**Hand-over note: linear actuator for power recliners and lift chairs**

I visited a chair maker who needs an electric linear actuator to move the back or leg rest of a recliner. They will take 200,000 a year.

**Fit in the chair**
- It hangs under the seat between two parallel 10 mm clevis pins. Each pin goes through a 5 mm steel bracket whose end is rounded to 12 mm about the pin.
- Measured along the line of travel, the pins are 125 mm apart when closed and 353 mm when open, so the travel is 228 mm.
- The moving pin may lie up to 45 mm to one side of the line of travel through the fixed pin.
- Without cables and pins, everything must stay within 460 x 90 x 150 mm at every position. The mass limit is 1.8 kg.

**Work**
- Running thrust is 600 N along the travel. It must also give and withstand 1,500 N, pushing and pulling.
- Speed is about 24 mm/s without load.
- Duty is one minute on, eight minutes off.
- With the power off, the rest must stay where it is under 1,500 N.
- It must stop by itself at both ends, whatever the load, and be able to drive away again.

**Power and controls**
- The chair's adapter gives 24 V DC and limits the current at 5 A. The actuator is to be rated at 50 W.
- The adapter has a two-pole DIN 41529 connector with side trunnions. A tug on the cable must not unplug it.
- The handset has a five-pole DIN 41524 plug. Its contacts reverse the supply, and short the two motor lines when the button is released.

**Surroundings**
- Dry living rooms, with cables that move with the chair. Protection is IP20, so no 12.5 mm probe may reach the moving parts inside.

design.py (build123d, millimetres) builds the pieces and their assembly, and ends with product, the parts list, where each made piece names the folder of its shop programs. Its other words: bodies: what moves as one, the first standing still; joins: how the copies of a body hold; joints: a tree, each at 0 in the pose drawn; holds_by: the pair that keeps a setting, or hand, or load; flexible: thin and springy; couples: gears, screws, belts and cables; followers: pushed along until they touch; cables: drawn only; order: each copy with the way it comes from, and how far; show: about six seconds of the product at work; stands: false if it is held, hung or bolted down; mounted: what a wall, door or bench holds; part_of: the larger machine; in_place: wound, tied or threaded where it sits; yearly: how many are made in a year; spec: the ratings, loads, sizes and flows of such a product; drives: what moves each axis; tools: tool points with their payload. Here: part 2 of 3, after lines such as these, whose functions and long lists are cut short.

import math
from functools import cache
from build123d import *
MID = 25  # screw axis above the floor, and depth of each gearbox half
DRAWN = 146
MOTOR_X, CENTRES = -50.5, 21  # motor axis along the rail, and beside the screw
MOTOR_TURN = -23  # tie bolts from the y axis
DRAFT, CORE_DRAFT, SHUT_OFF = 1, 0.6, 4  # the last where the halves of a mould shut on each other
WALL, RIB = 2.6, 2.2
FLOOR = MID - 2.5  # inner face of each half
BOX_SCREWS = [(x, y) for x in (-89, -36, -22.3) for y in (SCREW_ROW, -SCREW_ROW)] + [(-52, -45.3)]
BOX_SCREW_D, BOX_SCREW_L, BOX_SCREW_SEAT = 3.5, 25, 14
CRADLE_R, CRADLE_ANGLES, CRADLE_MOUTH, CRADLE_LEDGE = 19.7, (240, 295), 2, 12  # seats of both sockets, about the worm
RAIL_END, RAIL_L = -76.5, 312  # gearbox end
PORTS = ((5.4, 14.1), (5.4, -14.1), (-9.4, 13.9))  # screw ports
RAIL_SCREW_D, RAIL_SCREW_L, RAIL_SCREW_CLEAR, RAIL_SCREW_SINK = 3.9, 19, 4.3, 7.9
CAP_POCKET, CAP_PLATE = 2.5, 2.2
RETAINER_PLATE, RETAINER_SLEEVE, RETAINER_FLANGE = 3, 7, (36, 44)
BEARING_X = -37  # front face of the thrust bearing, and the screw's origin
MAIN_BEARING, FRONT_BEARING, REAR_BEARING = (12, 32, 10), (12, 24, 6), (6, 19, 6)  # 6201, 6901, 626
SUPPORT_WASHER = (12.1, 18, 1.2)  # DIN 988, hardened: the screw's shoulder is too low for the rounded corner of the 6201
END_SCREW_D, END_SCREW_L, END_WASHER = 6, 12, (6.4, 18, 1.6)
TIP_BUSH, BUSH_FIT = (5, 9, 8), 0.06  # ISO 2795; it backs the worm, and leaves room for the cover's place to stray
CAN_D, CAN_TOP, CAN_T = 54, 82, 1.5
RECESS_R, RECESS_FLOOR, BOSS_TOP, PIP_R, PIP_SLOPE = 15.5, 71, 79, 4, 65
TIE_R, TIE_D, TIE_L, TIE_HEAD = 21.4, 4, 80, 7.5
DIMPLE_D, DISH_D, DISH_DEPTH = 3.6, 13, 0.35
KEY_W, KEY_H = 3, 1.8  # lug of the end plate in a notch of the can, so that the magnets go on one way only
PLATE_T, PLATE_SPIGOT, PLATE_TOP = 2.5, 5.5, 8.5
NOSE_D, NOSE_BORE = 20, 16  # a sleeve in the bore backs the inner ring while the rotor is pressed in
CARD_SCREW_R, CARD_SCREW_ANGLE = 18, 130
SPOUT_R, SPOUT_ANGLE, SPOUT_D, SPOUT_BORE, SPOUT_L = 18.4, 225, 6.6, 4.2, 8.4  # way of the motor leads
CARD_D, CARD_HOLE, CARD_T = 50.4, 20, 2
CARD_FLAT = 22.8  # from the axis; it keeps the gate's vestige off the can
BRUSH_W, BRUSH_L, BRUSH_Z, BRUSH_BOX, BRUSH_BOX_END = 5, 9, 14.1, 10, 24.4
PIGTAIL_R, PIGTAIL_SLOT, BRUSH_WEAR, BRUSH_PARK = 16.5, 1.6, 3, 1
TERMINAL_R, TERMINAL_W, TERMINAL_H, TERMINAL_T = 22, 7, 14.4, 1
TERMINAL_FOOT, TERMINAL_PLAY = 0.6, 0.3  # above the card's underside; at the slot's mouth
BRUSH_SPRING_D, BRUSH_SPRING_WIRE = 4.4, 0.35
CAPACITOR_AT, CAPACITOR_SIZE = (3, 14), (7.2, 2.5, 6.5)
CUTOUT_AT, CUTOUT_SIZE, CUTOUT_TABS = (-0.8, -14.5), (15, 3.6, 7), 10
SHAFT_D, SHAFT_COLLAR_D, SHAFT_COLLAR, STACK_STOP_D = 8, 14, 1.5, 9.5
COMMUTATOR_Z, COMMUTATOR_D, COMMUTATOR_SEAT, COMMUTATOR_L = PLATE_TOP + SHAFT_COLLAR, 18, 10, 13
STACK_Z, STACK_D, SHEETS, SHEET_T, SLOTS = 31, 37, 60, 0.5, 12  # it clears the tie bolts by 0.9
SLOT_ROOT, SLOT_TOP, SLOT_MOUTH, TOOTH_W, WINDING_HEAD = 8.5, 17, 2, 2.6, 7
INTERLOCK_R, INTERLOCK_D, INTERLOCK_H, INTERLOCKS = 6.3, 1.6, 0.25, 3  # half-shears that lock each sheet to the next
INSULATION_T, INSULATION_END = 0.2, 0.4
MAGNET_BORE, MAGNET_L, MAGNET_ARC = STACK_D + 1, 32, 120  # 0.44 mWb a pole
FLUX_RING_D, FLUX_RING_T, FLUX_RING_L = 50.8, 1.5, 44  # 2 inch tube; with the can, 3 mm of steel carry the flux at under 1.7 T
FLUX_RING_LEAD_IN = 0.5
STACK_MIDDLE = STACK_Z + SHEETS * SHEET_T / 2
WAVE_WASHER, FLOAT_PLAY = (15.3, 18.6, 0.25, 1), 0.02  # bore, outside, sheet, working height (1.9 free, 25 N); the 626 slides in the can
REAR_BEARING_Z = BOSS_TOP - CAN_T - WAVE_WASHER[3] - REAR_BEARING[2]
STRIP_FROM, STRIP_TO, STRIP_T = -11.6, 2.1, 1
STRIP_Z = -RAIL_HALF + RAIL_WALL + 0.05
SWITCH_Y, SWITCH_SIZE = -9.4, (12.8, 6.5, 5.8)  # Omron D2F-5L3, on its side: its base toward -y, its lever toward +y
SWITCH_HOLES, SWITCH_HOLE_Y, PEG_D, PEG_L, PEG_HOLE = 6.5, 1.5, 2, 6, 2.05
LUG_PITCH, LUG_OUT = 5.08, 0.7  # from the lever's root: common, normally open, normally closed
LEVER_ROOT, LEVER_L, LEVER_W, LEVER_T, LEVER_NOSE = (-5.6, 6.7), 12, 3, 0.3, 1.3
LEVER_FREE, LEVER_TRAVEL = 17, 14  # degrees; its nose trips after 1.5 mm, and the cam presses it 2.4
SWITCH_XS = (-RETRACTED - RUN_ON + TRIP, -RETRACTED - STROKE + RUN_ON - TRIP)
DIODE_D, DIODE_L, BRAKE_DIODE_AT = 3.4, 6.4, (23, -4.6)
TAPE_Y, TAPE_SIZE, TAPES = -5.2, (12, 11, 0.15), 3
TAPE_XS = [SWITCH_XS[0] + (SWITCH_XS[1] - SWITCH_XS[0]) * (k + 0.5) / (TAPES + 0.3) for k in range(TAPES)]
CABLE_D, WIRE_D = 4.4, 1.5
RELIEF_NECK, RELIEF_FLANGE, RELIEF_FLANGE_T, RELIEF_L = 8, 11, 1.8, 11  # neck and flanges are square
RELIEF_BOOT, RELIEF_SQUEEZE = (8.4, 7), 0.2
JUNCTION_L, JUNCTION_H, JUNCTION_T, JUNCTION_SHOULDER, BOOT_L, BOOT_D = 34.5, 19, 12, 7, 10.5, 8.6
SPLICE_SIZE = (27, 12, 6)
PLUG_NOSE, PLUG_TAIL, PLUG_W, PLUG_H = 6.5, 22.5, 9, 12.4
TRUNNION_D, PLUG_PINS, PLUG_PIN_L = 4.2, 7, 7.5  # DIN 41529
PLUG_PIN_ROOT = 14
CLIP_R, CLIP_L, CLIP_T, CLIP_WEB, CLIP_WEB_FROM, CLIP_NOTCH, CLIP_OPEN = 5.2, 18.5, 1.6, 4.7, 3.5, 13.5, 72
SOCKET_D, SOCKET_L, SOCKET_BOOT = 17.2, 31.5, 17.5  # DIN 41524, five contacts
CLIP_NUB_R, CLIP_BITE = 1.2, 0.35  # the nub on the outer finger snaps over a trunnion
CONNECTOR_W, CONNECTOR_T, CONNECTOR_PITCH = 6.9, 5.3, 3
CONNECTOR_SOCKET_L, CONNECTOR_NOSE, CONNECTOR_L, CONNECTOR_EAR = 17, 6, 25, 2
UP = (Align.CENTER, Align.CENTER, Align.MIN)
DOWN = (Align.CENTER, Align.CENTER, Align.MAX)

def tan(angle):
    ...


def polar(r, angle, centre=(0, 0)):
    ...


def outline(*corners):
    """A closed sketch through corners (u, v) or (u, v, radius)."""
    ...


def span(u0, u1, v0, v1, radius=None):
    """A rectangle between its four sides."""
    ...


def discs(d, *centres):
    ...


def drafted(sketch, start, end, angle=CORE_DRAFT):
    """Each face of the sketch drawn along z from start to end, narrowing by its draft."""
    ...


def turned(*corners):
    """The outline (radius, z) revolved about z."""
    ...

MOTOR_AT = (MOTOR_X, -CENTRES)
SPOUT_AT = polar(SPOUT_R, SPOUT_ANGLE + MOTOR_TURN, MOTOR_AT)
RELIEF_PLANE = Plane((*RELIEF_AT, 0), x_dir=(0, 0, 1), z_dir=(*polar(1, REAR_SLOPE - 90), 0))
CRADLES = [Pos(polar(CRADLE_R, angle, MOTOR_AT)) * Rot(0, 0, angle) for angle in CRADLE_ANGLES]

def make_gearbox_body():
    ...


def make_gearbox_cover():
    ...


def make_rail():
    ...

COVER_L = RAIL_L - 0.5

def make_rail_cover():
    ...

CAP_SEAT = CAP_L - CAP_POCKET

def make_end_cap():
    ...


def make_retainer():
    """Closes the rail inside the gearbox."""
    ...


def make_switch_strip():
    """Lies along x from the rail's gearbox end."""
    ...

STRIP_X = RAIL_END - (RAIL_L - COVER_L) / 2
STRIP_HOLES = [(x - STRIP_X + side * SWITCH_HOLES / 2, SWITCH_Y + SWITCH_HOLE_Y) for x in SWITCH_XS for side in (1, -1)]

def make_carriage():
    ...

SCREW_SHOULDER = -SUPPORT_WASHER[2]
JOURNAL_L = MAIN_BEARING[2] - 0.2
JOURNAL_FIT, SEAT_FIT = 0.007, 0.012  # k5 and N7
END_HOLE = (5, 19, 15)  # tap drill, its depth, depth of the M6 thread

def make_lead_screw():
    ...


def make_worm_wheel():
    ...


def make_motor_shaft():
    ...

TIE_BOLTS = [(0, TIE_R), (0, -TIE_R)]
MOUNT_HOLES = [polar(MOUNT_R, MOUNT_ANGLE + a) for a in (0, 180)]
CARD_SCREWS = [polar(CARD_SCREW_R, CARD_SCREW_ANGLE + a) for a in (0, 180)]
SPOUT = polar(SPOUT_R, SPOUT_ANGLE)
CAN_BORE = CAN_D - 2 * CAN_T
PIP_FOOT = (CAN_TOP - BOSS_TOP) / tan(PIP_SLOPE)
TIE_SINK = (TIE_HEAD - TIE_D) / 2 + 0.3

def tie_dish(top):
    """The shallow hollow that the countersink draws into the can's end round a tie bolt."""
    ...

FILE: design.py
def can_outside():
    """All that lies within the can's outer face."""
    boss, floor, flat = REAR_BEARING[1] / 2 + CAN_T, CAN_TOP - TIE_SINK, TIE_D / 2 + 1
    with BuildPart() as body:
        add(turned((0, PLATE_T), (CAN_D / 2, PLATE_T), (CAN_D / 2, CAN_TOP, 2.5), (RECESS_R, CAN_TOP, 2.5), (RECESS_R, RECESS_FLOOR, 2), (boss, RECESS_FLOOR, 1.5), (boss, BOSS_TOP, 2),
                   (PIP_R + PIP_FOOT, BOSS_TOP, 0.5), (PIP_R, CAN_TOP, 2), (0, CAN_TOP)))
        with Locations(*TIE_BOLTS):
            add(turned((0, floor), (flat, floor), (flat + 0.1, floor + flat + 0.1 - TIE_D / 2), (TIE_D / 2 + TIE_SINK + 1, CAN_TOP + 1), (0, CAN_TOP + 1)), mode=Mode.SUBTRACT)
            add(tie_dish(CAN_TOP), mode=Mode.SUBTRACT)
        with Locations((TIE_R, 0, CAN_TOP), (-TIE_R, 0, CAN_TOP)):
            Cone(DIMPLE_D / 2 - 0.3, DIMPLE_D / 2, 0.3, align=DOWN, mode=Mode.SUBTRACT)
    return body.part


def can_inside(stock=0):
    """The room in the can; stock is left in the bearing seat."""
    t, seat, pip, slant = CAN_T, (REAR_BEARING[1] + FLOAT_PLAY) / 2 - stock, PIP_R - CAN_T * tan(PIP_SLOPE / 2), CAN_T * tan(22.5)
    with BuildPart() as room:
        add(turned((0, PLATE_T), (CAN_BORE / 2, PLATE_T), (CAN_BORE / 2, CAN_TOP - t, 2.5 - t), (RECESS_R + t, CAN_TOP - t, 2.5 - t), (RECESS_R + t, RECESS_FLOOR - t, 2 + t), (seat, RECESS_FLOOR - t, 1.5 + t),
                   (seat, BOSS_TOP - t, 0.3), (pip + PIP_FOOT, BOSS_TOP - t, 0.5 + t), (pip, CAN_TOP - t, 2 - t), (0, CAN_TOP - t)))
        with Locations(*TIE_BOLTS):
            add(turned((0, CAN_TOP - TIE_SINK - t), (TIE_D / 2 + 1 + slant, CAN_TOP - TIE_SINK - t), (TIE_D / 2 + slant + TIE_SINK + t, CAN_TOP), (0, CAN_TOP)), mode=Mode.SUBTRACT)
            add(tie_dish(CAN_TOP - t), mode=Mode.SUBTRACT)
    return room.part


KEY_NOTCH = (-KEY_W / 2 - 0.15, KEY_W / 2 + 0.15, PLATE_T - 1, PLATE_T + KEY_H + 0.3)


def make_motor_can():
    with BuildPart() as can:
        add(can_outside())
        add(can_inside(), mode=Mode.SUBTRACT)
        with Locations(*[(x, y, CAN_TOP) for x, y in TIE_BOLTS]):
            Cylinder(TIE_D / 2 + 0.2, 6, align=DOWN, mode=Mode.SUBTRACT)
        extrude(Plane.XZ * span(*KEY_NOTCH, 0.5), amount=-CAN_D, mode=Mode.SUBTRACT)
    return can.part


def end_plate_casting(stock=0):
    """The die casting."""
    seat, spigot, nose = (FRONT_BEARING[1] - SEAT_FIT) / 2, CAN_BORE / 2 - 0.05, NOSE_D / 2
    with BuildPart() as plate:
        add(turned((NOSE_BORE / 2 + 0.2, FLOOR - MID), (nose - 0.4, FLOOR - MID), (nose, FLOOR - MID + 0.4), (nose, 0), (CAN_D / 2, 0), (CAN_D / 2, PLATE_T), (spigot, PLATE_T),
                   (spigot, PLATE_SPIGOT - 0.5), (spigot - 0.5, PLATE_SPIGOT), (spigot - 1.9, PLATE_SPIGOT), (spigot - 2.1, PLATE_T, 0.6),
                   (seat + 2.7, PLATE_T, 0.6), (seat + 2.4, PLATE_TOP), (seat + 0.4, PLATE_TOP), (seat, PLATE_TOP - 0.4), (seat - stock / 2, PLATE_TOP - 0.4 - stock / 2 - 0.01), (seat - stock, PLATE_T),
                   (seat - 1.6, PLATE_T), (seat - 1.7, PLATE_T - 0.6), (NOSE_BORE / 2, PLATE_T - 0.6)))
        add(drafted(discs(7.4, *TIE_BOLTS) + discs(9, *MOUNT_HOLES), PLATE_T - 1, PLATE_TOP, 1.5))
        for angle in (CARD_SCREW_ANGLE, CARD_SCREW_ANGLE + 180):  # joined to the bearing's boss
            add(Rot(0, 0, angle) * drafted(discs(6.4, (CARD_SCREW_R, 0)) + span(seat + 1, CARD_SCREW_R, -3.2, 3.2), PLATE_T - 1, PLATE_TOP, 1.5))
        add(drafted(span(-KEY_W / 2, KEY_W / 2, spigot - 1, CAN_D / 2 - 0.2), PLATE_T, PLATE_T + KEY_H, 3))
        add(drafted(discs(SPOUT_D + 0.4, SPOUT), PLATE_T + 1, -1, 1.5), mode=Mode.SUBTRACT)
    return plate.part


def make_end_plate():
    with BuildPart() as plate:
        add(end_plate_casting())
        with BuildSketch():
            add(discs(4, *TIE_BOLTS, *MOUNT_HOLES))  # M4
            add(discs(3, *CARD_SCREWS))  # M3
        extrude(amount=PLATE_TOP, mode=Mode.SUBTRACT)
    return plate.part


BRUSH_AXIS = BRUSH_Z - PLATE_TOP  # above the card's underside
BRUSH_BOX_TOP = BRUSH_AXIS + BRUSH_W / 2 + 1.8


def brush_tunnel():
    """The way of the brush on +x."""
    half = BRUSH_W / 2 + 0.22
    return Plane.YZ * drafted(span(-half, half, BRUSH_AXIS - half, BRUSH_AXIS + half), BRUSH_BOX_END + 1, CARD_HOLE / 2 - 1)


def terminal_slot():
    """The terminal on +x is bonded in it, and the brush spring pushes it against the slot's back."""
    half = (TERMINAL_W + TERMINAL_PLAY) / 2
    return drafted(span(TERMINAL_R - TERMINAL_PLAY / 2, TERMINAL_R + TERMINAL_T + TERMINAL_PLAY / 2, -half, half), BRUSH_BOX_TOP, TERMINAL_FOOT)


def pigtail_slot():
    """Through the roof of the box on +x, open at its outer end. Hooked in the side notch, the pigtail holds the brush back while the rotor goes in."""
    half, inner, park = PIGTAIL_SLOT / 2, PIGTAIL_R - BRUSH_WEAR - PIGTAIL_SLOT / 2, PIGTAIL_R + BRUSH_PARK
    shape = outline((inner, -half), (BRUSH_BOX_END + 0.5, -half), (BRUSH_BOX_END + 0.5, half), (park + half, half), (park + half, half + 1.2), (park - 0.5, half + 1.2), (park - 0.5, half), (inner, half))
    return drafted(shape, BRUSH_BOX_TOP, BRUSH_AXIS)


def make_brush_card():
    """Insulating plate with two brush boxes, and a spout that leads the wires through the end plate. It is"""
    with BuildPart() as card:
        Cylinder(CARD_D / 2, CARD_T, align=UP)
        for angle in (0, 180):
            turn = Rot(0, 0, angle)
            add(turn * drafted(span(CARD_HOLE / 2 + 0.2, BRUSH_BOX_END, -BRUSH_BOX / 2, BRUSH_BOX / 2), CARD_T, BRUSH_BOX_TOP))
            for way_in in (brush_tunnel(), terminal_slot(), pigtail_slot()):
                add(turn * way_in, mode=Mode.SUBTRACT)
        with BuildSketch(Plane.XY.offset(CARD_T)):  # pockets of the capacitor and the cut-out
            for place, (length, width, _) in ((CAPACITOR_AT, CAPACITOR_SIZE), (CUTOUT_AT, CUTOUT_SIZE)):
                with Locations(place):
                    RectangleRounded(length + 2.7, width + 2.7, 1)
                    Rectangle(length + 0.3, width + 0.3, mode=Mode.SUBTRACT)
        extrude(amount=2.8)
        add(drafted(discs(SPOUT_D + 0.1, SPOUT), 0, -SPOUT_L))
        add(drafted(discs(SPOUT_BORE + 0.3, SPOUT), CARD_T, -SPOUT_L), mode=Mode.SUBTRACT)
        with BuildSketch():
            Circle(CARD_HOLE / 2)
            add(discs(TIE_D + 0.6, *TIE_BOLTS))
            add(span(-TIE_D / 2 - 0.3, TIE_D / 2 + 0.3, TIE_R, CARD_D))  # this hole is open to the flat
            add(span(-CARD_D / 2, CARD_D / 2, CARD_FLAT, CARD_D))
            add(discs(3.4, *CARD_SCREWS))
        extrude(amount=CARD_T, mode=Mode.SUBTRACT)
    return card.part


TERMINAL_EYE = (2, TERMINAL_H - 2.6)  # diameter, and height above the foot


def make_brush_terminal():
    with BuildPart() as terminal:
        with BuildSketch():
            add(span(-TERMINAL_W / 2, TERMINAL_W / 2, 0, TERMINAL_H, 0.8))
            add(discs(TERMINAL_EYE[0], (0, TERMINAL_EYE[1])), mode=Mode.SUBTRACT)
        extrude(amount=TERMINAL_T)
    return terminal.part


def make_brush():
    with BuildPart() as brush:
        with Locations((COMMUTATOR_D / 2 + BRUSH_L, 0)):
            Box(BRUSH_L + 1, BRUSH_W, BRUSH_W, align=(Align.MAX, Align.CENTER, Align.CENTER))
        Cylinder(COMMUTATOR_D / 2, BRUSH_W, mode=Mode.SUBTRACT)
    return brush.part


BRUSH_SPRING_L = TERMINAL_R - COMMUTATOR_D / 2 - BRUSH_L


def make_brush_spring():
    with BuildPart() as spring:
        with BuildSketch():
            Circle(BRUSH_SPRING_D / 2)
            Circle(BRUSH_SPRING_D / 2 - BRUSH_SPRING_WIRE, mode=Mode.SUBTRACT)
        extrude(amount=BRUSH_SPRING_L)
    return spring.part


def make_capacitor():
    with BuildPart() as capacitor:
        Box(*CAPACITOR_SIZE, align=UP)
        fillet(capacitor.edges().group_by(Axis.Z)[-1], 0.5)
    return capacitor.part


def make_cutout():
    """Bimetal switch in one motor lead, which both the current and the motor's heat open. It is"""
    with BuildPart() as cutout:
        Box(*CUTOUT_SIZE, align=UP)
        fillet(cutout.edges().filter_by(Axis.X), 0.8)
        with Locations(*[(side * CUTOUT_TABS / 2, 0, CUTOUT_SIZE[2]) for side in (1, -1)]):
            Box(0.5, 2, 3, align=UP)  # tabs
    return cutout.part


def slot_outline(inset=0):
    """One armature slot, about +x, between teeth of even width."""
    half = lambda r: r * tan(180 / SLOTS) - (TOOTH_W / 2 + inset) / math.cos(math.pi / SLOTS)
    root, top = SLOT_ROOT + inset, SLOT_TOP - 0.3 - inset
    return [(root, -half(root), 0.5), (top, -half(top), 1), (top, half(top), 1), (root, half(root), 0.5)]


KNURL_FIT = 0.04
STACK_BORE = SHAFT_D - KNURL_FIT
INTERLOCK_AT = [polar(INTERLOCK_R, 180 / SLOTS + 360 * k / INTERLOCKS) for k in range(INTERLOCKS)]


def make_lamination():
    with BuildPart() as lamination:
        with BuildSketch():
            Circle(STACK_D / 2)
            Circle(STACK_BORE / 2, mode=Mode.SUBTRACT)
            with PolarLocations(0, SLOTS):
                add(outline(*slot_outline()), mode=Mode.SUBTRACT)
            with PolarLocations(STACK_D / 2, SLOTS):
                Rectangle(5, SLOT_MOUTH, mode=Mode.SUBTRACT)
        extrude(amount=SHEET_T)
        pegs = discs(INTERLOCK_D, *INTERLOCK_AT)
        extrude(Pos(0, 0, SHEET_T) * pegs, amount=INTERLOCK_H)
        extrude(pegs, amount=INTERLOCK_H, mode=Mode.SUBTRACT)
    return lamination.part


def make_insulation():
    """Lines the slots and both ends of the stack, so that no edge of steel cuts the wire's enamel."""
    length = SHEETS * SHEET_T
    with BuildPart() as insulation:
        with BuildSketch():
            with PolarLocations(0, SLOTS):
                add(outline(*slot_outline(0.02)))
        extrude(amount=length)
        with Locations((0, 0, -INSULATION_END), (0, 0, length)):
            add(make_washer(STACK_STOP_D + 0.4, 2 * SLOT_TOP + 0.6, INSULATION_END))
        extrude(Pos(0, 0, length) * discs(INTERLOCK_D, *INTERLOCK_AT), amount=INTERLOCK_H, mode=Mode.SUBTRACT)
        with BuildSketch(Plane.XY.offset(-INSULATION_END)):
            with PolarLocations(0, SLOTS):
                add(outline(*slot_outline(INSULATION_T)))
        extrude(amount=length + 2 * INSULATION_END, mode=Mode.SUBTRACT)
    return insulation.part


def make_winding():
    """Twelve coils of 35 turns: their sides in the slots, and their heads at both ends of the stack, and their leads to the commutator."""
    length, inner, outer = SHEETS * SHEET_T, SHAFT_D / 2 + 1.5, SLOT_TOP - 0.3
    with BuildPart() as winding:
        with BuildSketch(Plane.XY.offset(-0.5)):
            with PolarLocations(0, SLOTS):
                add(outline(*slot_outline(INSULATION_T + 0.02)))
        extrude(amount=length + 1)
        for face, way in ((0, -1), (length, 1)):
            add(turned((inner, face + way * INSULATION_END), (outer, face + way * INSULATION_END), (outer, face + way * WINDING_HEAD, 6), (inner, face + way * WINDING_HEAD, 2.5)))
        with BuildSketch(Plane.XY.offset(COMMUTATOR_Z + COMMUTATOR_L - STACK_Z)):
            with PolarLocations(COMMUTATOR_D / 2 + 0.7, SLOTS):
                Circle(0.5)
        extrude(amount=WINDING_HEAD / 2)
    return winding.part


def make_commutator():
    r, bore = COMMUTATOR_D / 2, (COMMUTATOR_SEAT - KNURL_FIT) / 2
    with BuildPart() as commutator:
        add(turned((bore, 0), (r - 1, 0), (r, 1), (r, COMMUTATOR_L - 3), (r + 1.5, COMMUTATOR_L - 3), (r + 1.5, COMMUTATOR_L), (bore, COMMUTATOR_L)))
        with PolarLocations(r + 0.4, SLOTS, 15):
            Box(2.6, 0.5, COMMUTATOR_L, align=UP, mode=Mode.SUBTRACT)  # gaps between the bars
    return commutator.part


def make_flux_ring():
    """Lines the can behind the magnets, whose flux the drawn wall can't carry alone. It is"""
    with BuildPart() as ring:
        with BuildSketch():
            Circle(FLUX_RING_D / 2)
            Circle(FLUX_RING_D / 2 - FLUX_RING_T, mode=Mode.SUBTRACT)
        extrude(amount=FLUX_RING_L)
        chamfer(ring.edges().filter_by(GeomType.CIRCLE).group_by(SortBy.RADIUS)[-1], FLUX_RING_LEAD_IN)
    return ring.part


def make_magnet():
    with BuildPart() as magnet:
        with BuildSketch(Plane.XZ.rotated((0, 0, -MAGNET_ARC / 2))):
            add(span(MAGNET_BORE / 2, FLUX_RING_D / 2 - FLUX_RING_T - 0.05, 0, MAGNET_L, 0.5))
        revolve(axis=Axis.Z, revolution_arc=MAGNET_ARC)
    return magnet.part


# ======== Limit switches

LUG_T, DIODE_LEAD = 0.4, LUG_PITCH + 0.6
DIODE_AT = (0, LUG_T + 0.4 - LUG_OUT, SWITCH_SIZE[2] + DIODE_D / 2)  # on the case, its leads against the outer lugs


def make_switch_case():
    length, height, width = SWITCH_SIZE
    with BuildPart() as case:
        with BuildSketch():
            add(span(-length / 2, length / 2, 0, height, 0.3))
            add(discs(PEG_HOLE, *[(side * SWITCH_HOLES / 2, SWITCH_HOLE_Y) for side in (1, -1)]), mode=Mode.SUBTRACT)
            add(discs(0.9, *[(side * LEVER_ROOT[0], LEVER_ROOT[1]) for side in (1, -1)]), mode=Mode.SUBTRACT)
        extrude(amount=width)
        for x, top in ((-LUG_PITCH, DIODE_AT[2] + 0.6), (0, width - 0.3), (LUG_PITCH, DIODE_AT[2] + 0.6)):  # angled lugs; the middle one is cropped
            foot, inner = (width - LUG_T) / 2, LUG_T - LUG_OUT
            with BuildSketch(Plane.YZ.offset(x)):
                add(outline((0, foot), (-LUG_OUT, foot), (-LUG_OUT, top), (inner, top), (inner, foot + LUG_T), (0, foot + LUG_T)))
            extrude(amount=0.45, both=True)
    return case.part


def make_switch_lever():
    """About its root; the cam meets its round nose."""
    with BuildPart() as lever:
        with BuildSketch():
            with Locations((LEVER_L, 0)):
                Circle(LEVER_NOSE)
                Circle(LEVER_NOSE - LEVER_T, mode=Mode.SUBTRACT)
            add(span(0, 2 * LEVER_L, -2 * LEVER_NOSE, -LEVER_T / 2), mode=Mode.SUBTRACT)
            add(span(0, LEVER_L - LEVER_NOSE + LEVER_T / 2, -LEVER_T / 2, LEVER_T / 2))
            Circle(0.4)
        extrude(amount=LEVER_W / 2, both=True)
    return lever.part


def make_diode():
    with BuildPart() as diode:
        Cylinder(DIODE_D / 2, DIODE_L, rotation=(0, 90, 0))
        fillet(diode.edges().filter_by(GeomType.CIRCLE), 0.4)
        Cylinder(0.4, 2 * DIODE_LEAD, rotation=(0, 90, 0))
    return diode.part


def make_wire_tape():
    """Holds the three switch wires down on the strip, clear of the nut and the screw."""
    length, width, t = TAPE_SIZE
    half, top = 1.5 * WIRE_D + 0.25, WIRE_D + 0.2
    with BuildPart() as tape:
        with BuildSketch(Plane.YZ):
            add(span(-width / 2, width / 2, 0, t))
            add(outline((-half - t, 0), (half + t, 0), (half + t, top + t, 0.7 + t), (-half - t, top + t, 0.7 + t)))
            add(outline((-half, 0), (half, 0), (half, top, 0.7), (-half, top, 0.7)), mode=Mode.SUBTRACT)
        extrude(amount=length / 2, both=True)
    return tape.part


# ======== Harness


CONNECTOR_POLES = [(side * CONNECTOR_PITCH / 2, 0) for side in (1, -1)]
LATCH_Z = CONNECTOR_SOCKET_L - 2.5


def connector_nose(key, play=0):
    """The plug's nose, with the groove of its key over one pole or the other."""
    w, t, x = CONNECTOR_W / 2 - 0.8 + play, CONNECTOR_T / 2 - 1 + play, key * CONNECTOR_PITCH / 2
    with BuildSketch() as nose:
        add(span(-w, w, -t, t))
        add(span(x - 0.5 + play, x + 0.5 - play, t - 0.7, t), mode=Mode.SUBTRACT)
    return nose.sketch


def make_lead_socket(key):
    """Along z from its wires to its mouth. It is"""
    face = CONNECTOR_T / 2
    with BuildPart() as socket:
        Box(CONNECTOR_W, CONNECTOR_T, CONNECTOR_SOCKET_L, align=UP)
        with Locations((0, 0, CRADLE_LEDGE - CRADLE_MOUTH / 2)):
            Box(CONNECTOR_W + 2 * CONNECTOR_EAR, 3, CRADLE_MOUTH - 0.4)  # mounting ears
        extrude(Pos(0, 0, CONNECTOR_SOCKET_L) * connector_nose(key, 0.05), amount=-CONNECTOR_NOSE, mode=Mode.SUBTRACT)
        extrude(discs(WIRE_D + 0.2, *CONNECTOR_POLES), amount=0.5, mode=Mode.SUBTRACT)
        with BuildSketch(Plane.YZ):  # barb
            add(outline((face, LATCH_Z), (face + 0.5, LATCH_Z), (face, LATCH_Z + 1.5)))
        extrude(amount=1, both=True)
    return socket.part


def make_lead_plug(key):
    """About the origin of its socket. It is"""
    face, back, hook = CONNECTOR_T / 2, CONNECTOR_T / 2 - 0.5, LATCH_Z - 0.05
    with BuildPart() as plug:
        extrude(Pos(0, 0, CONNECTOR_SOCKET_L) * span(-CONNECTOR_W / 2, CONNECTOR_W / 2, -back, back), amount=CONNECTOR_L - CONNECTOR_SOCKET_L)
        extrude(Pos(0, 0, CONNECTOR_SOCKET_L) * connector_nose(key), amount=-CONNECTOR_NOSE + 0.1)
        extrude(Pos(0, 0, CONNECTOR_L) * discs(WIRE_D + 0.2, *CONNECTOR_POLES), amount=-0.5, mode=Mode.SUBTRACT)
        with BuildSketch(Plane.YZ):  # latch
            add(outline((back, CONNECTOR_L - 1), (face + 1.2, CONNECTOR_L - 1), (face + 1.2, hook - 1.2), (face + 0.6, hook - 1.2), (face + 0.05, hook), (face + 0.6, hook),
                        (face + 0.6, CONNECTOR_L - 2.5), (back, CONNECTOR_L - 2.5)))
        extrude(amount=1, both=True)
    return plug.part


RELIEF_IN = -WALL - 0.2 - RELIEF_FLANGE_T

def make_strain_relief():
    """Along its own z, from the gearbox's outer face. Its square neck is squeezed in the seam, so that the cable can't twist it. It is"""
    root, tip = RELIEF_BOOT
    with BuildPart() as relief:
        for size, z0, z1 in ((RELIEF_FLANGE, RELIEF_IN, RELIEF_IN + RELIEF_FLANGE_T), (RELIEF_NECK + RELIEF_SQUEEZE, RELIEF_IN, RELIEF_FLANGE_T), (RELIEF_FLANGE, 0.05, RELIEF_FLANGE_T)):
            half, lean = size / 2, size / 2 * tan(DRAFT)
            with BuildSketch(Plane.XY.offset(z0)):
                add(outline((0, -half - lean), (half, -half, 0.6), (half, half, 0.6), (0, half + lean), (-half, half, 0.6), (-half, -half, 0.6)))
            extrude(amount=z1 - z0)
        add(turned((0, RELIEF_FLANGE_T), (root / 2, RELIEF_FLANGE_T), (tip / 2, RELIEF_L), (0, RELIEF_L)))
        Cylinder(CABLE_D / 2, 2 * RELIEF_L, mode=Mode.SUBTRACT)
        with Locations(*[(side * (1.2 + root / 4), 0, z) for side in (1, -1) for z in (3.6, 6.2, 8.8)]):
            Box(root / 2, root, 1.2, mode=Mode.SUBTRACT)  # slots that let it flex
    return relief.part


TWIN = CABLE_D / 2 + 0.1  # the two branches lie this far either side of the junction's axis


def splice_with_cables(length):
    """The splices in their sleeve, with the motor cable on +x and both branches on -x."""
    with BuildPart() as core:
        add(make_splice())
        with BuildSketch(Plane.YZ):
            Circle(CABLE_D / 2)
        extrude(amount=length)
        with BuildSketch(Plane.YZ):
            SlotCenterToCenter(2 * TWIN, CABLE_D)
        extrude(amount=-length)
    return core.part


def make_splice():
    with BuildPart() as splice:
        Box(*SPLICE_SIZE)
        fillet(splice.edges().filter_by(Axis.X), 1.5)
    return splice.part


def make_junction():
    end, h, tip = JUNCTION_L / 2, JUNCTION_H / 2, JUNCTION_L / 2 + BOOT_L
    block = outline((end, -h, 1.5), (end, h, 1.5), (-end + JUNCTION_SHOULDER, h, 1.5), (-end, h - 2.2, 1.5), (-end, -h + 2.2, 1.5), (-end + JUNCTION_SHOULDER, -h, 1.5))
    with BuildSketch() as seam:
        add(block)
        offset(amount=0.15)
    with BuildPart() as junction:
        add(drafted(block, 0, JUNCTION_T / 2 - 0.2, 3))
        fillet(junction.edges().group_by(Axis.Z)[-1], 1)
        extrude(seam.sketch, amount=0.15)  # bead along the parting
        with Locations((1, 0, JUNCTION_T / 2 - 0.2)):
            with GridLocations(2, 2, 13, 7):
                Cone(0.7, 0.3, 0.4, align=UP)  # grip
        mirror(about=Plane.XY)
        add(Plane.YZ * drafted(discs(BOOT_D), end - 1, tip, 3))
        with BuildSketch(mode=Mode.PRIVATE) as twin:
            SlotCenterToCenter(2 * TWIN, BOOT_D + 0.8)
        add(Plane.YZ * drafted(twin.sketch, -end + 1, -tip, 2))
        with Locations(*[(way * (end + x), 0, side * (1.2 + BOOT_D / 2)) for way in (1, -1) for x in (2.8, 6.2) for side in (1, -1)]):
            Box(1.3, JUNCTION_H, BOOT_D, mode=Mode.SUBTRACT)  # slots that let the boots flex
        add(splice_with_cables(tip), mode=Mode.SUBTRACT)
    return junction.part


PLUG_BLADE, PLUG_PIN = [Pos(-PLUG_NOSE, 0, side * PLUG_PINS / 2) * Rot(0, -90, 0) for side in (-1, 1)]


def make_plug_body():
    """DIN 41529 plug, along x with the cable on +x; the clip turns on its trunnions, about z."""
    with BuildPart() as plug:
        for x, w, h, r in ((-PLUG_NOSE, PLUG_W, PLUG_H, 2.5), (PLUG_NOSE, PLUG_W, PLUG_H, 2.5), (PLUG_TAIL, PLUG_W - 1.2, PLUG_H - 2, 0.6)):
            with BuildSketch(Plane.YZ.offset(x)):
                RectangleRounded(w, h, r)
        loft(ruled=True)
        Cylinder(TRUNNION_D / 2, PLUG_H + 2 * CLIP_T + 2)
        chamfer(plug.edges().filter_by(GeomType.CIRCLE).filter_by(lambda e: abs(e.center().Z) > PLUG_H / 2 + CLIP_T), 0.3)
        with Locations(*[(12 + 1.4 * k, side * (PLUG_W / 2 - 0.45 - 0.05 * k), 0) for k in range(6) for side in (1, -1)]):
            Cylinder(0.45, 7)  # grip
        add([PLUG_BLADE * make_plug_blade(), PLUG_PIN * make_plug_pin()], mode=Mode.SUBTRACT)
    return plug.part


def make_plug_blade():
    with BuildPart() as blade:
        with BuildSketch(Plane.YZ):
            add(span(-2.2, 2.2, -PLUG_PIN_ROOT, PLUG_PIN_L))
            add(discs(2, (0, -PLUG_PIN_ROOT / 2)), mode=Mode.SUBTRACT)  # anchors it in the body
        extrude(amount=0.5, both=True)
        chamfer(blade.edges().filter_by(Axis.X).group_by(Axis.Z)[-1], 0.8)
    return blade.part


def make_plug_pin():
    with BuildPart() as pin:
        add(turned((0, -PLUG_PIN_ROOT), (0.75, -PLUG_PIN_ROOT), (0.75, PLUG_PIN_L - 0.5, 0.6), (0, PLUG_PIN_L - 0.5)))
        with Locations((0, 0, -PLUG_PIN_ROOT / 2)):
            Cylinder(1.3, 2)  # anchors it in the body
    return pin.part


CLIP_HALF = PLUG_H / 2 + 0.2  # inner faces of the cheeks


def clip_room():
    """Between the cheeks, as far as the web."""
    lean, back = (CLIP_WEB + CLIP_R + 1) * tan(CORE_DRAFT), CLIP_WEB + CLIP_T + 1
    with BuildPart() as room:
        with BuildSketch(Plane.YZ.offset(-CLIP_R - 1)):
            add(outline((CLIP_WEB, -CLIP_HALF, 0.6), (CLIP_WEB, CLIP_HALF, 0.6), (-CLIP_R - 1, CLIP_HALF + lean), (-CLIP_R - 1, -CLIP_HALF - lean)))
        extrude(amount=CLIP_R + CLIP_L + 2)
        with Locations((CLIP_WEB_FROM, 0)):
            Box(2 * CLIP_R + 1, 2 * back, 2 * CLIP_HALF, align=(Align.MAX, Align.CENTER, Align.CENTER))
    return room.part


def make_plug_clip():
    """Swings shut over the adapter's socket, whose trunnions snap into the two notches."""
    back, mouth, seated = CLIP_WEB + CLIP_T, -CLIP_R + 1.3, TRUNNION_D / 2 + CLIP_NUB_R
    nub = CLIP_NOTCH + seated - CLIP_BITE
    behind = math.degrees(math.acos((nub ** 2 + CLIP_NOTCH ** 2 - seated ** 2) / (2 * nub * CLIP_NOTCH)))
    with BuildSketch() as side:
        Circle(CLIP_R)
        add(outline((0, -CLIP_R), (CLIP_L, mouth, 0.6), (CLIP_L - 1.5, back, 0.6), (CLIP_WEB_FROM, back), (0, CLIP_R)))
    with BuildPart() as clip:
        add(drafted(side.sketch, 0, CLIP_HALF + CLIP_T))
        mirror(about=Plane.XY)
        with BuildSketch(Plane.YZ):
            add(span(-2 * CLIP_R, back + 0.1, -CLIP_HALF - CLIP_T - 0.1, CLIP_HALF + CLIP_T + 0.1, CLIP_T + 0.8))
        extrude(amount=CLIP_L + 1, both=True, mode=Mode.INTERSECT)  # rounds the back
        add(clip_room(), mode=Mode.SUBTRACT)
        with BuildSketch():
            with BuildLine():
                swing = CenterArc((0, 0), CLIP_NOTCH, -30, 35)
            SlotArc(swing, TRUNNION_D + 0.2)  # follows the swing, and runs on past the seat to free the finger
            add(discs(2 * CLIP_NUB_R, polar(nub, -behind)), mode=Mode.SUBTRACT)  # lies against the trunnion when shut
            Circle(TRUNNION_D / 2 + 0.1)
        extrude(amount=PLUG_H, both=True, mode=Mode.SUBTRACT)
    return clip.part


def make_socket():
    """DIN 41524 socket, along z from its mouth to the cable."""
    r, waist, end = SOCKET_D / 2, SOCKET_D / 2 - 0.5, SOCKET_L + SOCKET_BOOT
    with BuildPart() as pad:  # knurled grip
        with BuildSketch(Plane.YZ):
            with Locations((0, SOCKET_L / 2)):
                SlotOverall(16, 7, rotation=90)
        extrude(amount=r + 1)
        add(turned((r - 1, 0), (r + 0.3, 0), (r + 0.3, SOCKET_L), (r - 1, SOCKET_L)), mode=Mode.INTERSECT)
        with BuildPart(mode=Mode.SUBTRACT):
            for angle in (45, -45):
                with Locations(*[Location((r, 0, SOCKET_L / 2 + 2.4 * k), (angle, 0, 0)) for k in range(-3, 4)]):
                    Box(4, 12, 0.4)
            Cylinder(r, SOCKET_L, align=UP, mode=Mode.SUBTRACT)
    with BuildPart() as groove:  # a spine bridges it on both sides, and two low ribs between them
        add(turned((4, -0.5), (6, -0.5), (6, 0.5), (4, 0.5)))
        Box(1.6, 2 * r, 1, mode=Mode.SUBTRACT)
        with GridLocations(0, 2.4, 1, 2):
            Box(9, 0.8, 1, mode=Mode.SUBTRACT)
    with BuildPart() as socket:
        add(turned((0, 0), (r, 0, 0.4), (r, SOCKET_L / 3), (waist, SOCKET_L, 2), (5.7, SOCKET_L), (4.8, end, 0.4), (0, end)))
        with PolarLocations(0, 4):
            add(pad.part)
        with Locations(*[(0, 0, SOCKET_L + 2.6 + 2.9 * k) for k in range(5)]):
            add(groove.part, mode=Mode.SUBTRACT)  # flex grooves
        with BuildSketch():  # for the plug's shield, key and five pins
            Circle(6.9)
            Circle(5.8, mode=Mode.SUBTRACT)
            add(span(-1.3, 1.3, -6.2, -4.6))
            add(discs(1.6, *[polar(3.5, 45 * k) for k in range(5)]))
        extrude(amount=9, mode=Mode.SUBTRACT)
    return socket.part


def make_twist_tie():
    """Wound round the three strands of the hank, about x."""
    with BuildPart() as tie:
        with BuildLine(Plane.YZ):
            FilletPolyline((0, -8.8), (8, 5), (-8, 5), radius=3, close=True)
        with BuildSketch(Plane((0, 0, 5), z_dir=(0, 1, 0))):
            SlotOverall(2, 1.2, rotation=90)
        sweep()
    return tie.part


# ======== Standard parts


def ball_track(bore, outside, width, play=0):
    """The room that the balls sweep."""
    with BuildPart() as track:
        with Locations((0, 0, width / 2)):
            Torus((bore + outside) / 4, 0.14 * (outside - bore) + play)
    return track.part


def make_inner_ring(bore, outside, width):
    with BuildPart() as ring:
        add(make_washer(bore, bore + 0.32 * (outside - bore), width))
        add(ball_track(bore, outside, width, 0.02), mode=Mode.SUBTRACT)
    return ring.part


def make_outer_ring(bore, outside, width):
    """With the balls and their shields."""
    r, inner, land = outside / 2, bore / 2 + 0.16 * (outside - bore) + 0.05, outside / 2 - 0.14 * (outside - bore)
    with BuildPart() as ring:
        add(turned((inner, 0.3), (land, 0.3), (land, 0), (r - 0.3, 0), (r, 0.3), (r, width - 0.3), (r - 0.3, width), (land, width), (land, width - 0.3), (inner, width - 0.3)))
        add(ball_track(bore, outside, width))
    return ring.part


def cross_recess(d, top):
    with BuildPart() as recess:
        add(turned((0, top - 0.6 * d), (0.15 * d, top - 0.6 * d), (0.55 * d, top), (0, top)))
        with PolarLocations(0.8 * d, 4, 45):
            Box(0.9 * d, 0.9 * d, 4 * d, rotation=(0, 0, 45), mode=Mode.SUBTRACT)
    return recess.part


def make_pan_screw(d, length, head_d, head_h, point):
    with BuildPart() as screw:
        add(turned((0, -length), (d / 2 - min(point, 0.4 * d), -length), (d / 2, -length + point), (d / 2, 0), (head_d / 2, 0), (head_d / 2, head_h, 0.55 * head_h), (0, head_h)))
        add(cross_recess(d, head_h), mode=Mode.SUBTRACT)
    return screw.part


def make_tapping_screw(d, length):
    return make_pan_screw(d, length, 1.9 * d, 0.83 * d, 0.8 * d)


def make_tie_bolt():
    """ISO 7046, from the top of its countersunk head."""
    with BuildPart() as bolt:
        add(turned((0, -TIE_L), (TIE_D / 2 - 0.4, -TIE_L), (TIE_D / 2, -TIE_L + 0.4), (TIE_D / 2, -TIE_SINK), (TIE_HEAD / 2, -0.3), (TIE_HEAD / 2, 0), (0, 0)))
        add(cross_recess(TIE_D, 0), mode=Mode.SUBTRACT)
    return bolt.part


def make_washer(bore, outside, thickness):
    with BuildPart() as washer:
        with BuildSketch():
            Circle(outside / 2)
            Circle(bore / 2, mode=Mode.SUBTRACT)
        extrude(amount=thickness)
    return washer.part


def make_wave_washer():
    """Three waves, at its working height."""
    bore, outside, t, height = WAVE_WASHER
    rims = [Edge.make_spline([(*polar(d / 2, a), (height - t) / 2 * (1 + math.cos(math.radians(3 * a)))) for a in range(0, 360, 10)], periodic=True) for d in (bore, outside)]
    with BuildPart() as washer:
        extrude(Face.make_surface_from_curves(*rims), amount=t, dir=(0, 0, 1))
    return washer.part


def make_bush(bore, outside, length):
    with BuildPart() as bush:
        add(make_washer(bore, outside, length))
        chamfer(bush.edges().filter_by(GeomType.CIRCLE), 0.3)
    return bush.part


def make_dowel(d, length):
    with BuildPart() as dowel:
        Cylinder(d / 2, length, align=UP)
        chamfer(dowel.edges().filter_by(GeomType.CIRCLE), 0.1 * d)
    return dowel.part


# ======== Places


def on_screw(x, y=0, z=0):
    """A piece whose own z runs along the rail, toward the gearbox."""
    return Pos(x, y, MID + z) * Plane.YZ.location


GEARBOX = Pos(0, 0, MID)
SHAFT = Pos(*MOTOR_AT, MID)
MOTOR = Pos(*MOTOR_AT, 2 * MID) * Rot(0, 0, MOTOR_TURN)
FLIP = Rot(180, 0, 0)
RAIL_FAR = RAIL_END - RAIL_L
SWITCHES = [Pos(x, SWITCH_Y, MID + STRIP_Z + STRIP_T) for x in SWITCH_XS]
LEVERS = [place * Pos(0, 0, SWITCH_SIZE[2] / 2) * Rot(0, turn, 0) * Pos(LEVER_ROOT) * Rot(0, 0, LEVER_FREE) for place, turn in zip(SWITCHES, (0, 180))]  # their roots face the carriage
BRAKE_DIODES = [Pos(x + BRAKE_DIODE_AT[0], BRAKE_DIODE_AT[1], MID + STRIP_Z + STRIP_T + DIODE_D / 2) for x in SWITCH_XS]
BRUSHES = [MOTOR * Rot(0, 0, angle) for angle in (0, 180)]
CAPACITOR = MOTOR * Pos(*CAPACITOR_AT, PLATE_TOP + CARD_T)
CUTOUT = MOTOR * Pos(*CUTOUT_AT, PLATE_TOP + CARD_T)
RELIEF = GEARBOX * RELIEF_PLANE.location
MOTOR_CONNECTOR, SUPPLY_CONNECTOR = [GEARBOX * place * Pos(0, 0, CRADLE_LEDGE) * FLIP for place in CRADLES]

JUNCTION = Pos(-74, -80.5, 10) * Rot(80, 0, 0)
PLUG = Pos(-263.6, -72.7, 9.5) * Rot(0, 0, 5) * Rot(0, -10, 0) * Rot(-26, 0, 0)
SOCKET = Pos(-284, -103.1, 9) * Rot(0, 0, -6) * Rot(0, 90, 0) * Rot(0, 0, -12)
TIE = Pos(-188.7, -71.2, 7) * Rot(0, 0, -6)


def at(place, *point):
    return [round(v, 2) for v in (place * Pos(*point)).position]


def way(place, *direction):
    return [round(v, 3) for v in (place * Pos(*direction)).position - place.position]


def cable(d, finish, *stations):
    """Stations are (point, direction); a point alone takes the direction from its neighbours."""
    points = [Vector(s[0] if len(s) == 2 else s) for s in stations]
    ways = [Vector(s[1]) if len(s) == 2 else (points[k + 1] - points[k]).normalized() + (points[k] - points[k - 1]).normalized() for k, s in enumerate(stations)]
    return {"d": d, "finish": finish, "through": [["frame", list(p), list(w.normalized())] for p, w in zip(points, ways)]}


def port(place, point, direction):
    return at(place, *point), way(place, *direction)


if __name__ == "__main__":
    box_screw, rail_screw = make_tapping_screw(BOX_SCREW_D, BOX_SCREW_L), make_tapping_screw(RAIL_SCREW_D, RAIL_SCREW_L)
    motor_screw, card_screw, tie_bolt = make_pan_screw(4, 10, 8, 3.1, 0.5), make_pan_screw(3, 8, 5.6, 2.4, 0.4), make_tie_bolt()
    lamination, magnet, brush, brush_spring, terminal = make_lamination(), make_magnet(), make_brush(), make_brush_spring(), make_brush_terminal()
    switch_case, lever, diode, peg, tape = make_switch_case(), make_switch_lever(), make_diode(), make_dowel(PEG_D, PEG_L), make_wire_tape()
    assembly = Compound(children=[
        GEARBOX * make_gearbox_body(),  # Gearbox body-1
        GEARBOX * make_gearbox_cover(),  # Gearbox cover-1
        *[Pos(x, y, MID - BOX_SCREW_SEAT) * FLIP * box_screw for x, y in BOX_SCREWS],  # Cover screw
        on_screw(RAIL_FAR) * make_rail(),  # Rail-1
        on_screw(STRIP_X - COVER_L) * make_rail_cover(),  # Rail cover-1
        on_screw(RAIL_END) * make_retainer(),  # Rail retainer-1
        *[on_screw(RAIL_END + RETAINER_PLATE, y, z) * rail_screw for y, z in PORTS],  # Retainer screw
        on_screw(RAIL_FAR - CAP_SEAT) * make_end_cap(),  # End cap-1
        *[on_screw(RAIL_FAR - CAP_PLATE, y, z) * FLIP * rail_screw for y, z in PORTS],  # Cap screw
        Pos(-DRAWN, 0, MID) * make_carriage(),  # Carriage-1
        on_screw(BEARING_X) * make_lead_screw(),  # Lead screw-1
        on_screw(MOTOR_X) * make_worm_wheel(),  # Worm wheel-1
        on_screw(BEARING_X + SCREW_SHOULDER) * make_washer(*SUPPORT_WASHER),  # Support washer-1
        on_screw(BEARING_X) * make_inner_ring(*MAIN_BEARING),  # Thrust bearing inner ring-1
        on_screw(BEARING_X) * make_outer_ring(*MAIN_BEARING),  # Thrust bearing outer ring-1
        on_screw(BEARING_X + MAIN_BEARING[2]) * make_washer(*END_WASHER),  # End washer-1
        on_screw(BEARING_X + MAIN_BEARING[2] + END_WASHER[2]) * make_pan_screw(END_SCREW_D, END_SCREW_L, 12, 4.6, 0.6),  # End screw-1
        Pos(STRIP_X, 0, MID + STRIP_Z) * make_switch_strip(),  # Switch strip-1
        *[place * switch_case for place in SWITCHES],  # Limit switch
        *[place * lever for place in LEVERS],  # Limit switch lever
        *[Pos(STRIP_X + x, y, MID + STRIP_Z) * peg for x, y in STRIP_HOLES],  # Switch pin
        *[place * diode for place in (*[switch * Pos(DIODE_AT) for switch in SWITCHES], *BRAKE_DIODES)],  # Diode
        *[Pos(x, TAPE_Y, MID + STRIP_Z + STRIP_T) * tape for x in TAPE_XS],  # Wire tape
        MOTOR * make_end_plate(),  # Motor end plate-1
        *[MOTOR * Pos(x, y, FLOOR - MID) * FLIP * motor_screw for x, y in MOUNT_HOLES],  # Motor screw
        MOTOR * make_motor_can(),  # Motor can-1
        MOTOR * Pos(0, 0, STACK_MIDDLE - FLUX_RING_L / 2) * make_flux_ring(),  # Flux ring-1
        *[place * Pos(0, 0, STACK_MIDDLE - MAGNET_L / 2) * magnet for place in BRUSHES],  # Motor magnet
        *[MOTOR * Pos(x, y, CAN_TOP) * tie_bolt for x, y in TIE_BOLTS],  # Tie bolt
        MOTOR * Pos(0, 0, PLATE_TOP) * make_brush_card(),  # Brush card-1
        *[MOTOR * Pos(x, y, PLATE_TOP + CARD_T) * card_screw for x, y in CARD_SCREWS],  # Card screw
        *[place * Pos(0, 0, BRUSH_Z) * brush for place in BRUSHES],  # Brush
        *[place * Pos(TERMINAL_R - BRUSH_SPRING_L, 0, BRUSH_Z) * Rot(0, 90, 0) * brush_spring for place in BRUSHES],  # Brush spring
        *[place * Pos(TERMINAL_R, 0, PLATE_TOP + TERMINAL_FOOT) * Plane.YZ.location * terminal for place in BRUSHES],  # Brush terminal
        CAPACITOR * make_capacitor(),  # Capacitor-1
        CUTOUT * make_cutout(),  # Thermal cut-out-1
        SHAFT * make_motor_shaft(),  # Worm shaft-1
        MOTOR * Pos(0, 0, COMMUTATOR_Z) * make_commutator(),  # Commutator-1
        *[MOTOR * Pos(0, 0, STACK_Z + k * SHEET_T) * lamination for k in range(SHEETS)],  # Lamination
        MOTOR * Pos(0, 0, STACK_Z) * make_insulation(),  # Slot insulation-1
        MOTOR * Pos(0, 0, STACK_Z) * make_winding(),  # Armature winding-1
        MOTOR * Pos(0, 0, PLATE_T) * make_inner_ring(*FRONT_BEARING),  # Front bearing inner ring-1
        MOTOR * Pos(0, 0, PLATE_T) * make_outer_ring(*FRONT_BEARING),  # Front bearing outer ring-1
        MOTOR * Pos(0, 0, REAR_BEARING_Z) * make_inner_ring(*REAR_BEARING),  # Rear bearing inner ring-1
        MOTOR * Pos(0, 0, REAR_BEARING_Z) * make_outer_ring(*REAR_BEARING),  # Rear bearing outer ring-1
        MOTOR * Pos(0, 0, REAR_BEARING_Z + REAR_BEARING[2]) * make_wave_washer(),  # Wave washer-1
        SHAFT * Pos(0, 0, -FLOOR) * make_bush(*TIP_BUSH),  # Tip bush-1
        MOTOR_CONNECTOR * make_lead_socket(1),  # Motor socket-1
        MOTOR_CONNECTOR * make_lead_plug(1),  # Motor plug-1
        SUPPLY_CONNECTOR * make_lead_socket(-1),  # Harness socket-1
        SUPPLY_CONNECTOR * make_lead_plug(-1),  # Harness plug-1
        RELIEF * make_strain_relief(),  # Strain relief-1
        JUNCTION * make_junction(),  # Cable junction-1
        JUNCTION * make_splice(),  # Splice-1
        PLUG * make_plug_body(),  # Power plug-1
        PLUG * PLUG_BLADE * make_plug_blade(),  # Plug blade-1
        PLUG * PLUG_PIN * make_plug_pin(),  # Plug pin-1
        PLUG * Rot(0, 0, 180 + CLIP_OPEN) * make_plug_clip(),  # Plug clip-1
        SOCKET * make_socket(),  # Handset socket-1
        TIE * make_twist_tie(),  # Twist tie-1
    ])


def copies(name, count):
    return [f"{name}-{k + 1}" for k in range(count)]


def put(names, direction, travel, **more):
    return {"put": [names] if isinstance(names, str) else names, "from": direction, "travel": travel, **more}


def made(folder, material, finish, **more):
    return {"folder": folder, "material": material, "finish": finish, **more}


X, Y, Z, BACK, BELOW = [1, 0, 0], [0, 1, 0], [0, 0, 1], [-1, 0, 0], [0, 0, -1]
SWITCH_NAME = "changeover microswitch Omron D2F-5L3, 12.8 x 5.8 x 6.5, simulated roller lever, angled lugs, 5 A"
PLUG_NAME = "moulded-on two-pin plug DIN 41529 with trunnions, 29 V 6 A"
LAMINATIONS = copies("Lamination", SHEETS)
EYE_Z, TAB_Z, JUNCTION_TIP = PLATE_TOP + TERMINAL_FOOT + TERMINAL_EYE[1], CUTOUT_SIZE[2] + 2.2, JUNCTION_L / 2 + BOOT_L
NEAR, FAR = SWITCH_XS
ON_STRIP, ON_DIODE = STRIP_Z + STRIP_T + WIRE_D / 2 + 0.05, STRIP_Z + STRIP_T + DIODE_D / 2
LOW_LANE, MIDDLE_LANE, HIGH_LANE, LUG_LANE = (-10.3, ON_STRIP), (-11, -13), (-11, -11.2), (-10.2, -9.7)  # behind a switch, where the nut can't reach
LEADS = [polar(0.85, CRADLE_ANGLES[0] + turn, SPOUT_AT) for turn in (0, 180)]  # the two motor leads in the spout


def in_rail(x, y, z, direction=BACK):
    return (x, y, MID + z), direction


def round_worm(r, angle, z):
    return (*polar(r, angle, MOTOR_AT), MID + z)


def behind(x, lane):
    """A wire's way past the switch at x."""
    return [in_rail(x + end * (SWITCH_SIZE[0] / 2 + 1), *lane) for end in (1, -1)]


def taped(row):
    """A wire's way under the tapes."""
    return [in_rail(x + end * TAPE_SIZE[0] / 2, TAPE_Y + row * (WIRE_D + 0.1), ON_STRIP) for x in TAPE_XS for end in (1, -1)]


def plug_end(place, pole):
    """Where a wire leaves a plug; pole 0 lies further from the worm."""
    return port(place, (*CONNECTOR_POLES[pole], CONNECTOR_L - 0.5), Z)


def socket_end(place, pole, direction):
    return port(place, (*CONNECTOR_POLES[pole], 0.5), direction)


# Supply: one rail, 24 V DC in by the two-pin plug, from the chair's isolating adapter, which limits at 5 A: 0.3 A idle, 2.1 A rated, 4.6 A at the peak load.
# Supply cable: plug to junction. Handset cable: junction to the five-pin socket; two cores take the supply out to the handset's
# changeover buttons, which are the motor's driver and its stop, and two bring it back either way round. Released, they short the motor.
# Motor cable: junction to the harness socket. From the harness plug, red goes to the near switch's closed contact, green from its common to the far switch's
# closed contact, and blue from that common to the motor plug. Black goes to both brake diodes, and white from there to the motor plug.
# From the motor socket blue goes to one brush, and white through the thermal cut-out to the other. The two plugs have different keys.
# A tripped switch cuts the supply, and shorts the motor through its open contact and brake diode (3 and 4): 10 A that die away in 20 ms, in which the
# carriage runs 0.3 to 0.6 mm, whatever the load. Diodes 1 and 2 bridge the closed contacts, and carry the current while the carriage backs off.
# The far switch's diodes face the other way from the near one's. All cores are 0.5 mm2; the jackets are PVC. There is no brake coil, encoder or board.
CABLES = [
    cable(CABLE_D, "black rubber", port(RELIEF, (0, 0, RELIEF_IN), Z), port(RELIEF, (0, 0, RELIEF_L), Z), ((-7.4, -52, 24), (-0.05, -1, -0.2)), (-13.8, -64.9, 17.5), (-22.8, -72.2, 13.3), (-33.5, -77.3, 10.9),
          port(JUNCTION, (JUNCTION_TIP, 0, 0), BACK), port(JUNCTION, (SPLICE_SIZE[0] / 2, 0, 0), BACK)),
    # The supply cable is tied in a hank, as it is shipped.
    cable(CABLE_D, "black rubber", port(JUNCTION, (-SPLICE_SIZE[0] / 2, TWIN, 0), BACK), port(JUNCTION, (-JUNCTION_TIP, TWIN, 0), BACK), (-116, -78.8, 12.4), (-132, -79.1, 11.5), (-146, -79.7, 7.5), (-161, -78.8, 4),
          (-177.5, -75, 3.4), (-189, -71.3, 3.8), (-203.6, -65.2, 2.8), (-216.7, -60.3, 2.3), (-233, -57.6, 2.3), (-248.5, -61.3, 2.3), (-255.2, -72.5, 2.3), (-248.8, -84, 2.3), (-234.8, -88.1, 2.3),
          (-216.7, -84.5, 3.2), (-200.4, -77, 6.5), (-186, -73.6, 9.2), (-171, -75.2, 11), (-158, -79.4, 12.5), (-146, -85, 14.5), (-135.5, -86.8, 10.5), (-130.4, -82, 4.2), (-135, -74.8, 2.4),
          (-145, -68.9, 3.6), (-160, -66, 6.3), (-189, -68.7, 9.2), (-216.5, -69.8, 13.2), port(PLUG, (PLUG_TAIL, 0, 0), BACK)),
    cable(CABLE_D, "black rubber", port(JUNCTION, (-SPLICE_SIZE[0] / 2, -TWIN, 0), BACK), port(JUNCTION, (-JUNCTION_TIP, -TWIN, 0), BACK), (-112, -83, 6.3), (-125, -88.5, 3.2), (-141, -95, 2.3), (-164, -102.1, 2.3),
          (-190.6, -106.8, 3.8), (-216.7, -109, 7.6), port(SOCKET, (0, 0, SOCKET_L + SOCKET_BOOT), BELOW)),
    # Harness to its socket
    cable(WIRE_D, "red plastic", port(RELIEF, (0, 0.9, RELIEF_IN), BELOW), round_worm(22.5, 338, 5), round_worm(21.8, 331, 13), round_worm(21.5, 313, 18), socket_end(SUPPLY_CONNECTOR, 0, Z)),
    cable(WIRE_D, "black plastic", port(RELIEF, (0, -0.9, RELIEF_IN), BELOW), round_worm(20.5, 343, 5), round_worm(19, 334, 13), round_worm(18.5, 315, 17.5), socket_end(SUPPLY_CONNECTOR, 1, Z)),
    # Plugs to the switches
    cable(WIRE_D, "red plastic", plug_end(SUPPLY_CONNECTOR, 0), round_worm(18.5, 281, -19.3), round_worm(16, 260, -21.2), round_worm(15.8, 230, -21.2), round_worm(15.8, 200, -21.2), round_worm(16.3, 172, -18),
          (-67.3, -11.5, MID - 12.8), in_rail(RAIL_END + 4, -8, -11), in_rail(RAIL_END - 4, -8.3, -11), in_rail(NEAR + 12, *LUG_LANE), in_rail(NEAR + LUG_PITCH + 0.45, *LUG_LANE)),
    cable(WIRE_D, "black plastic", plug_end(SUPPLY_CONNECTOR, 1), round_worm(16, 279, -18.8), round_worm(14, 258, -21), round_worm(13.8, 230, -21.2), round_worm(13.8, 200, -21.2), round_worm(14.2, 170, -19),
          (-65.5, -9.5, MID - 15.2), in_rail(RAIL_END + 4, -5.8, ON_DIODE), port(BRAKE_DIODES[0], (DIODE_LEAD - 0.5, -1.1, 0), BACK)),
    cable(WIRE_D, "white plastic", plug_end(MOTOR_CONNECTOR, 1), round_worm(18.2, 222, -18.3), round_worm(17.5, 198, -16), round_worm(15, 168, -12.5),
          (-65, -7.5, MID - 12.3), in_rail(RAIL_END + 4, -3.4, ON_DIODE), port(BRAKE_DIODES[0], (DIODE_LEAD - 0.5, 1.1, 0), BACK)),
    cable(WIRE_D, "blue plastic", plug_end(MOTOR_CONNECTOR, 0), round_worm(21.2, 224, -18.3), round_worm(20, 203, -17.5), round_worm(18.6, 172, -15.3),
          in_rail(RAIL_END + 3, *LOW_LANE), *behind(NEAR, LOW_LANE), *taped(-1), in_rail(FAR + 32, -9, -13.5), in_rail(FAR + 12, *LUG_LANE), in_rail(FAR + LUG_PITCH + 0.45, *LUG_LANE)),
    cable(WIRE_D, "black plastic", port(BRAKE_DIODES[0], (DIODE_LEAD - 0.5, -0.6, 1), (-1, -0.8, 0.2)), in_rail(NEAR + BRAKE_DIODE_AT[0] - 3, -8.4, -12.8), *behind(NEAR, MIDDLE_LANE), in_rail(NEAR - 24, -5, -12.6), *taped(1),
          port(BRAKE_DIODES[1], (DIODE_LEAD - 0.5, 1.1, 0), BACK)),
    cable(WIRE_D, "green plastic", in_rail(NEAR - LUG_PITCH - 0.45, *LUG_LANE), in_rail(NEAR - 24, -8.5, -11), *taped(0), in_rail(FAR + BRAKE_DIODE_AT[0] + 7, -7.2, ON_STRIP), in_rail(FAR + 16, -9, ON_STRIP),
          in_rail(FAR + SWITCH_SIZE[0] / 2 + 1, *LOW_LANE), in_rail(FAR, *LOW_LANE), in_rail(FAR - LUG_PITCH, LOW_LANE[0], -13.3, (-1, 0, 0.4))),
    *[cable(WIRE_D, "yellow plastic", port(place, (-DIODE_LEAD, 0, 0), (-1, -0.4, 0.2)), in_rail(x + SWITCH_SIZE[0] / 2 - 0.5, *HIGH_LANE), in_rail(x - 0.4, *HIGH_LANE)) for place, x in zip(BRAKE_DIODES, SWITCH_XS)],
    # Motor socket to the brushes
    cable(WIRE_D, "blue plastic", socket_end(MOTOR_CONNECTOR, 0, BELOW), round_worm(21.4, 224, 17), ((*LEADS[0], 2 * MID), Z), ((*LEADS[0], 2 * MID + 12), Z), at(MOTOR, -17, -9, EYE_Z - 1.5),
          port(MOTOR, (-TERMINAL_R + WIRE_D / 2, 0, EYE_Z), (-0.2, 1, 0))),
    cable(WIRE_D, "white plastic", socket_end(MOTOR_CONNECTOR, 1, BELOW), round_worm(18.9, 224, 17), ((*LEADS[1], 2 * MID), Z), ((*LEADS[1], 2 * MID + 13), Z), port(CUTOUT, (-CUTOUT_TABS / 2 - 0.25, 0, TAB_Z), X)),
    cable(WIRE_D, "white plastic", port(CUTOUT, (CUTOUT_TABS / 2 + 0.25, 0, TAB_Z), X), at(MOTOR, 15, -11, EYE_Z - 0.5), port(MOTOR, (TERMINAL_R - WIRE_D / 2, 0, EYE_Z), (0.2, 1, 0))),
    *[cable(0.6, "tin", port(CAPACITOR, (side * 2.5, 0, CAPACITOR_SIZE[2]), Z), port(CAPACITOR, (side * 7, -0.5, 11), (side, -0.2, 0)), port(MOTOR, (side * (TERMINAL_R - 0.3), 1.8, EYE_Z + 1), (side * 0.3, -1, 0))) for side in (1, -1)],
    # Pigtails, with slack for the brushes' wear
    *[cable(1, "copper", port(place, (PIGTAIL_R, 0, BRUSH_Z + BRUSH_W / 2), Z), port(place, (PIGTAIL_R - 0.3, 3, EYE_Z + 0.8), (0, 1, 0)), port(place, (PIGTAIL_R + 2.6, 6, EYE_Z + 0.5), X),
            port(place, (TERMINAL_R - 0.5, 1, EYE_Z), (0.1, -1, 0))) for place in BRUSHES],
]

product = {
    "name": "Recliner track actuator",
    "yearly": 200000,
    "pieces": {
        "Gearbox body": made("gearbox_body", "PA6-GF30", "#303033 plastic"),
        "Gearbox cover": made("gearbox_cover", "PA6-GF30", "#303033 plastic"),
        "Rail": made("rail", "aluminium 6063-T6", "anodised aluminium"),
        "Rail cover": made("rail_cover", "PVC", "black plastic"),
        "Rail retainer": made("retainer", "PA6-GF30", "black plastic"),
        "End cap": made("end_cap", "PA6-GF30", "#303033 plastic"),
        "Carriage": made("carriage", "acetal (POM)", "white plastic"),

        "Lead screw": made("lead_screw", "steel C45", "steel", threads=[{"male": False, "d": END_SCREW_D, "pitch": 1, "from": [0, 0, JOURNAL_L], "to": [0, 0, JOURNAL_L - END_HOLE[2]]}]),
        "Worm wheel": made("worm_wheel", "acetal (POM)", "white plastic"),
        "Worm shaft": made("worm_shaft", "steel C45", "steel"),
        "Switch strip": made("switch_strip", "PVC", "dark grey plastic"),
        "Motor can": made("motor_can", "steel DC01", "black paint"),
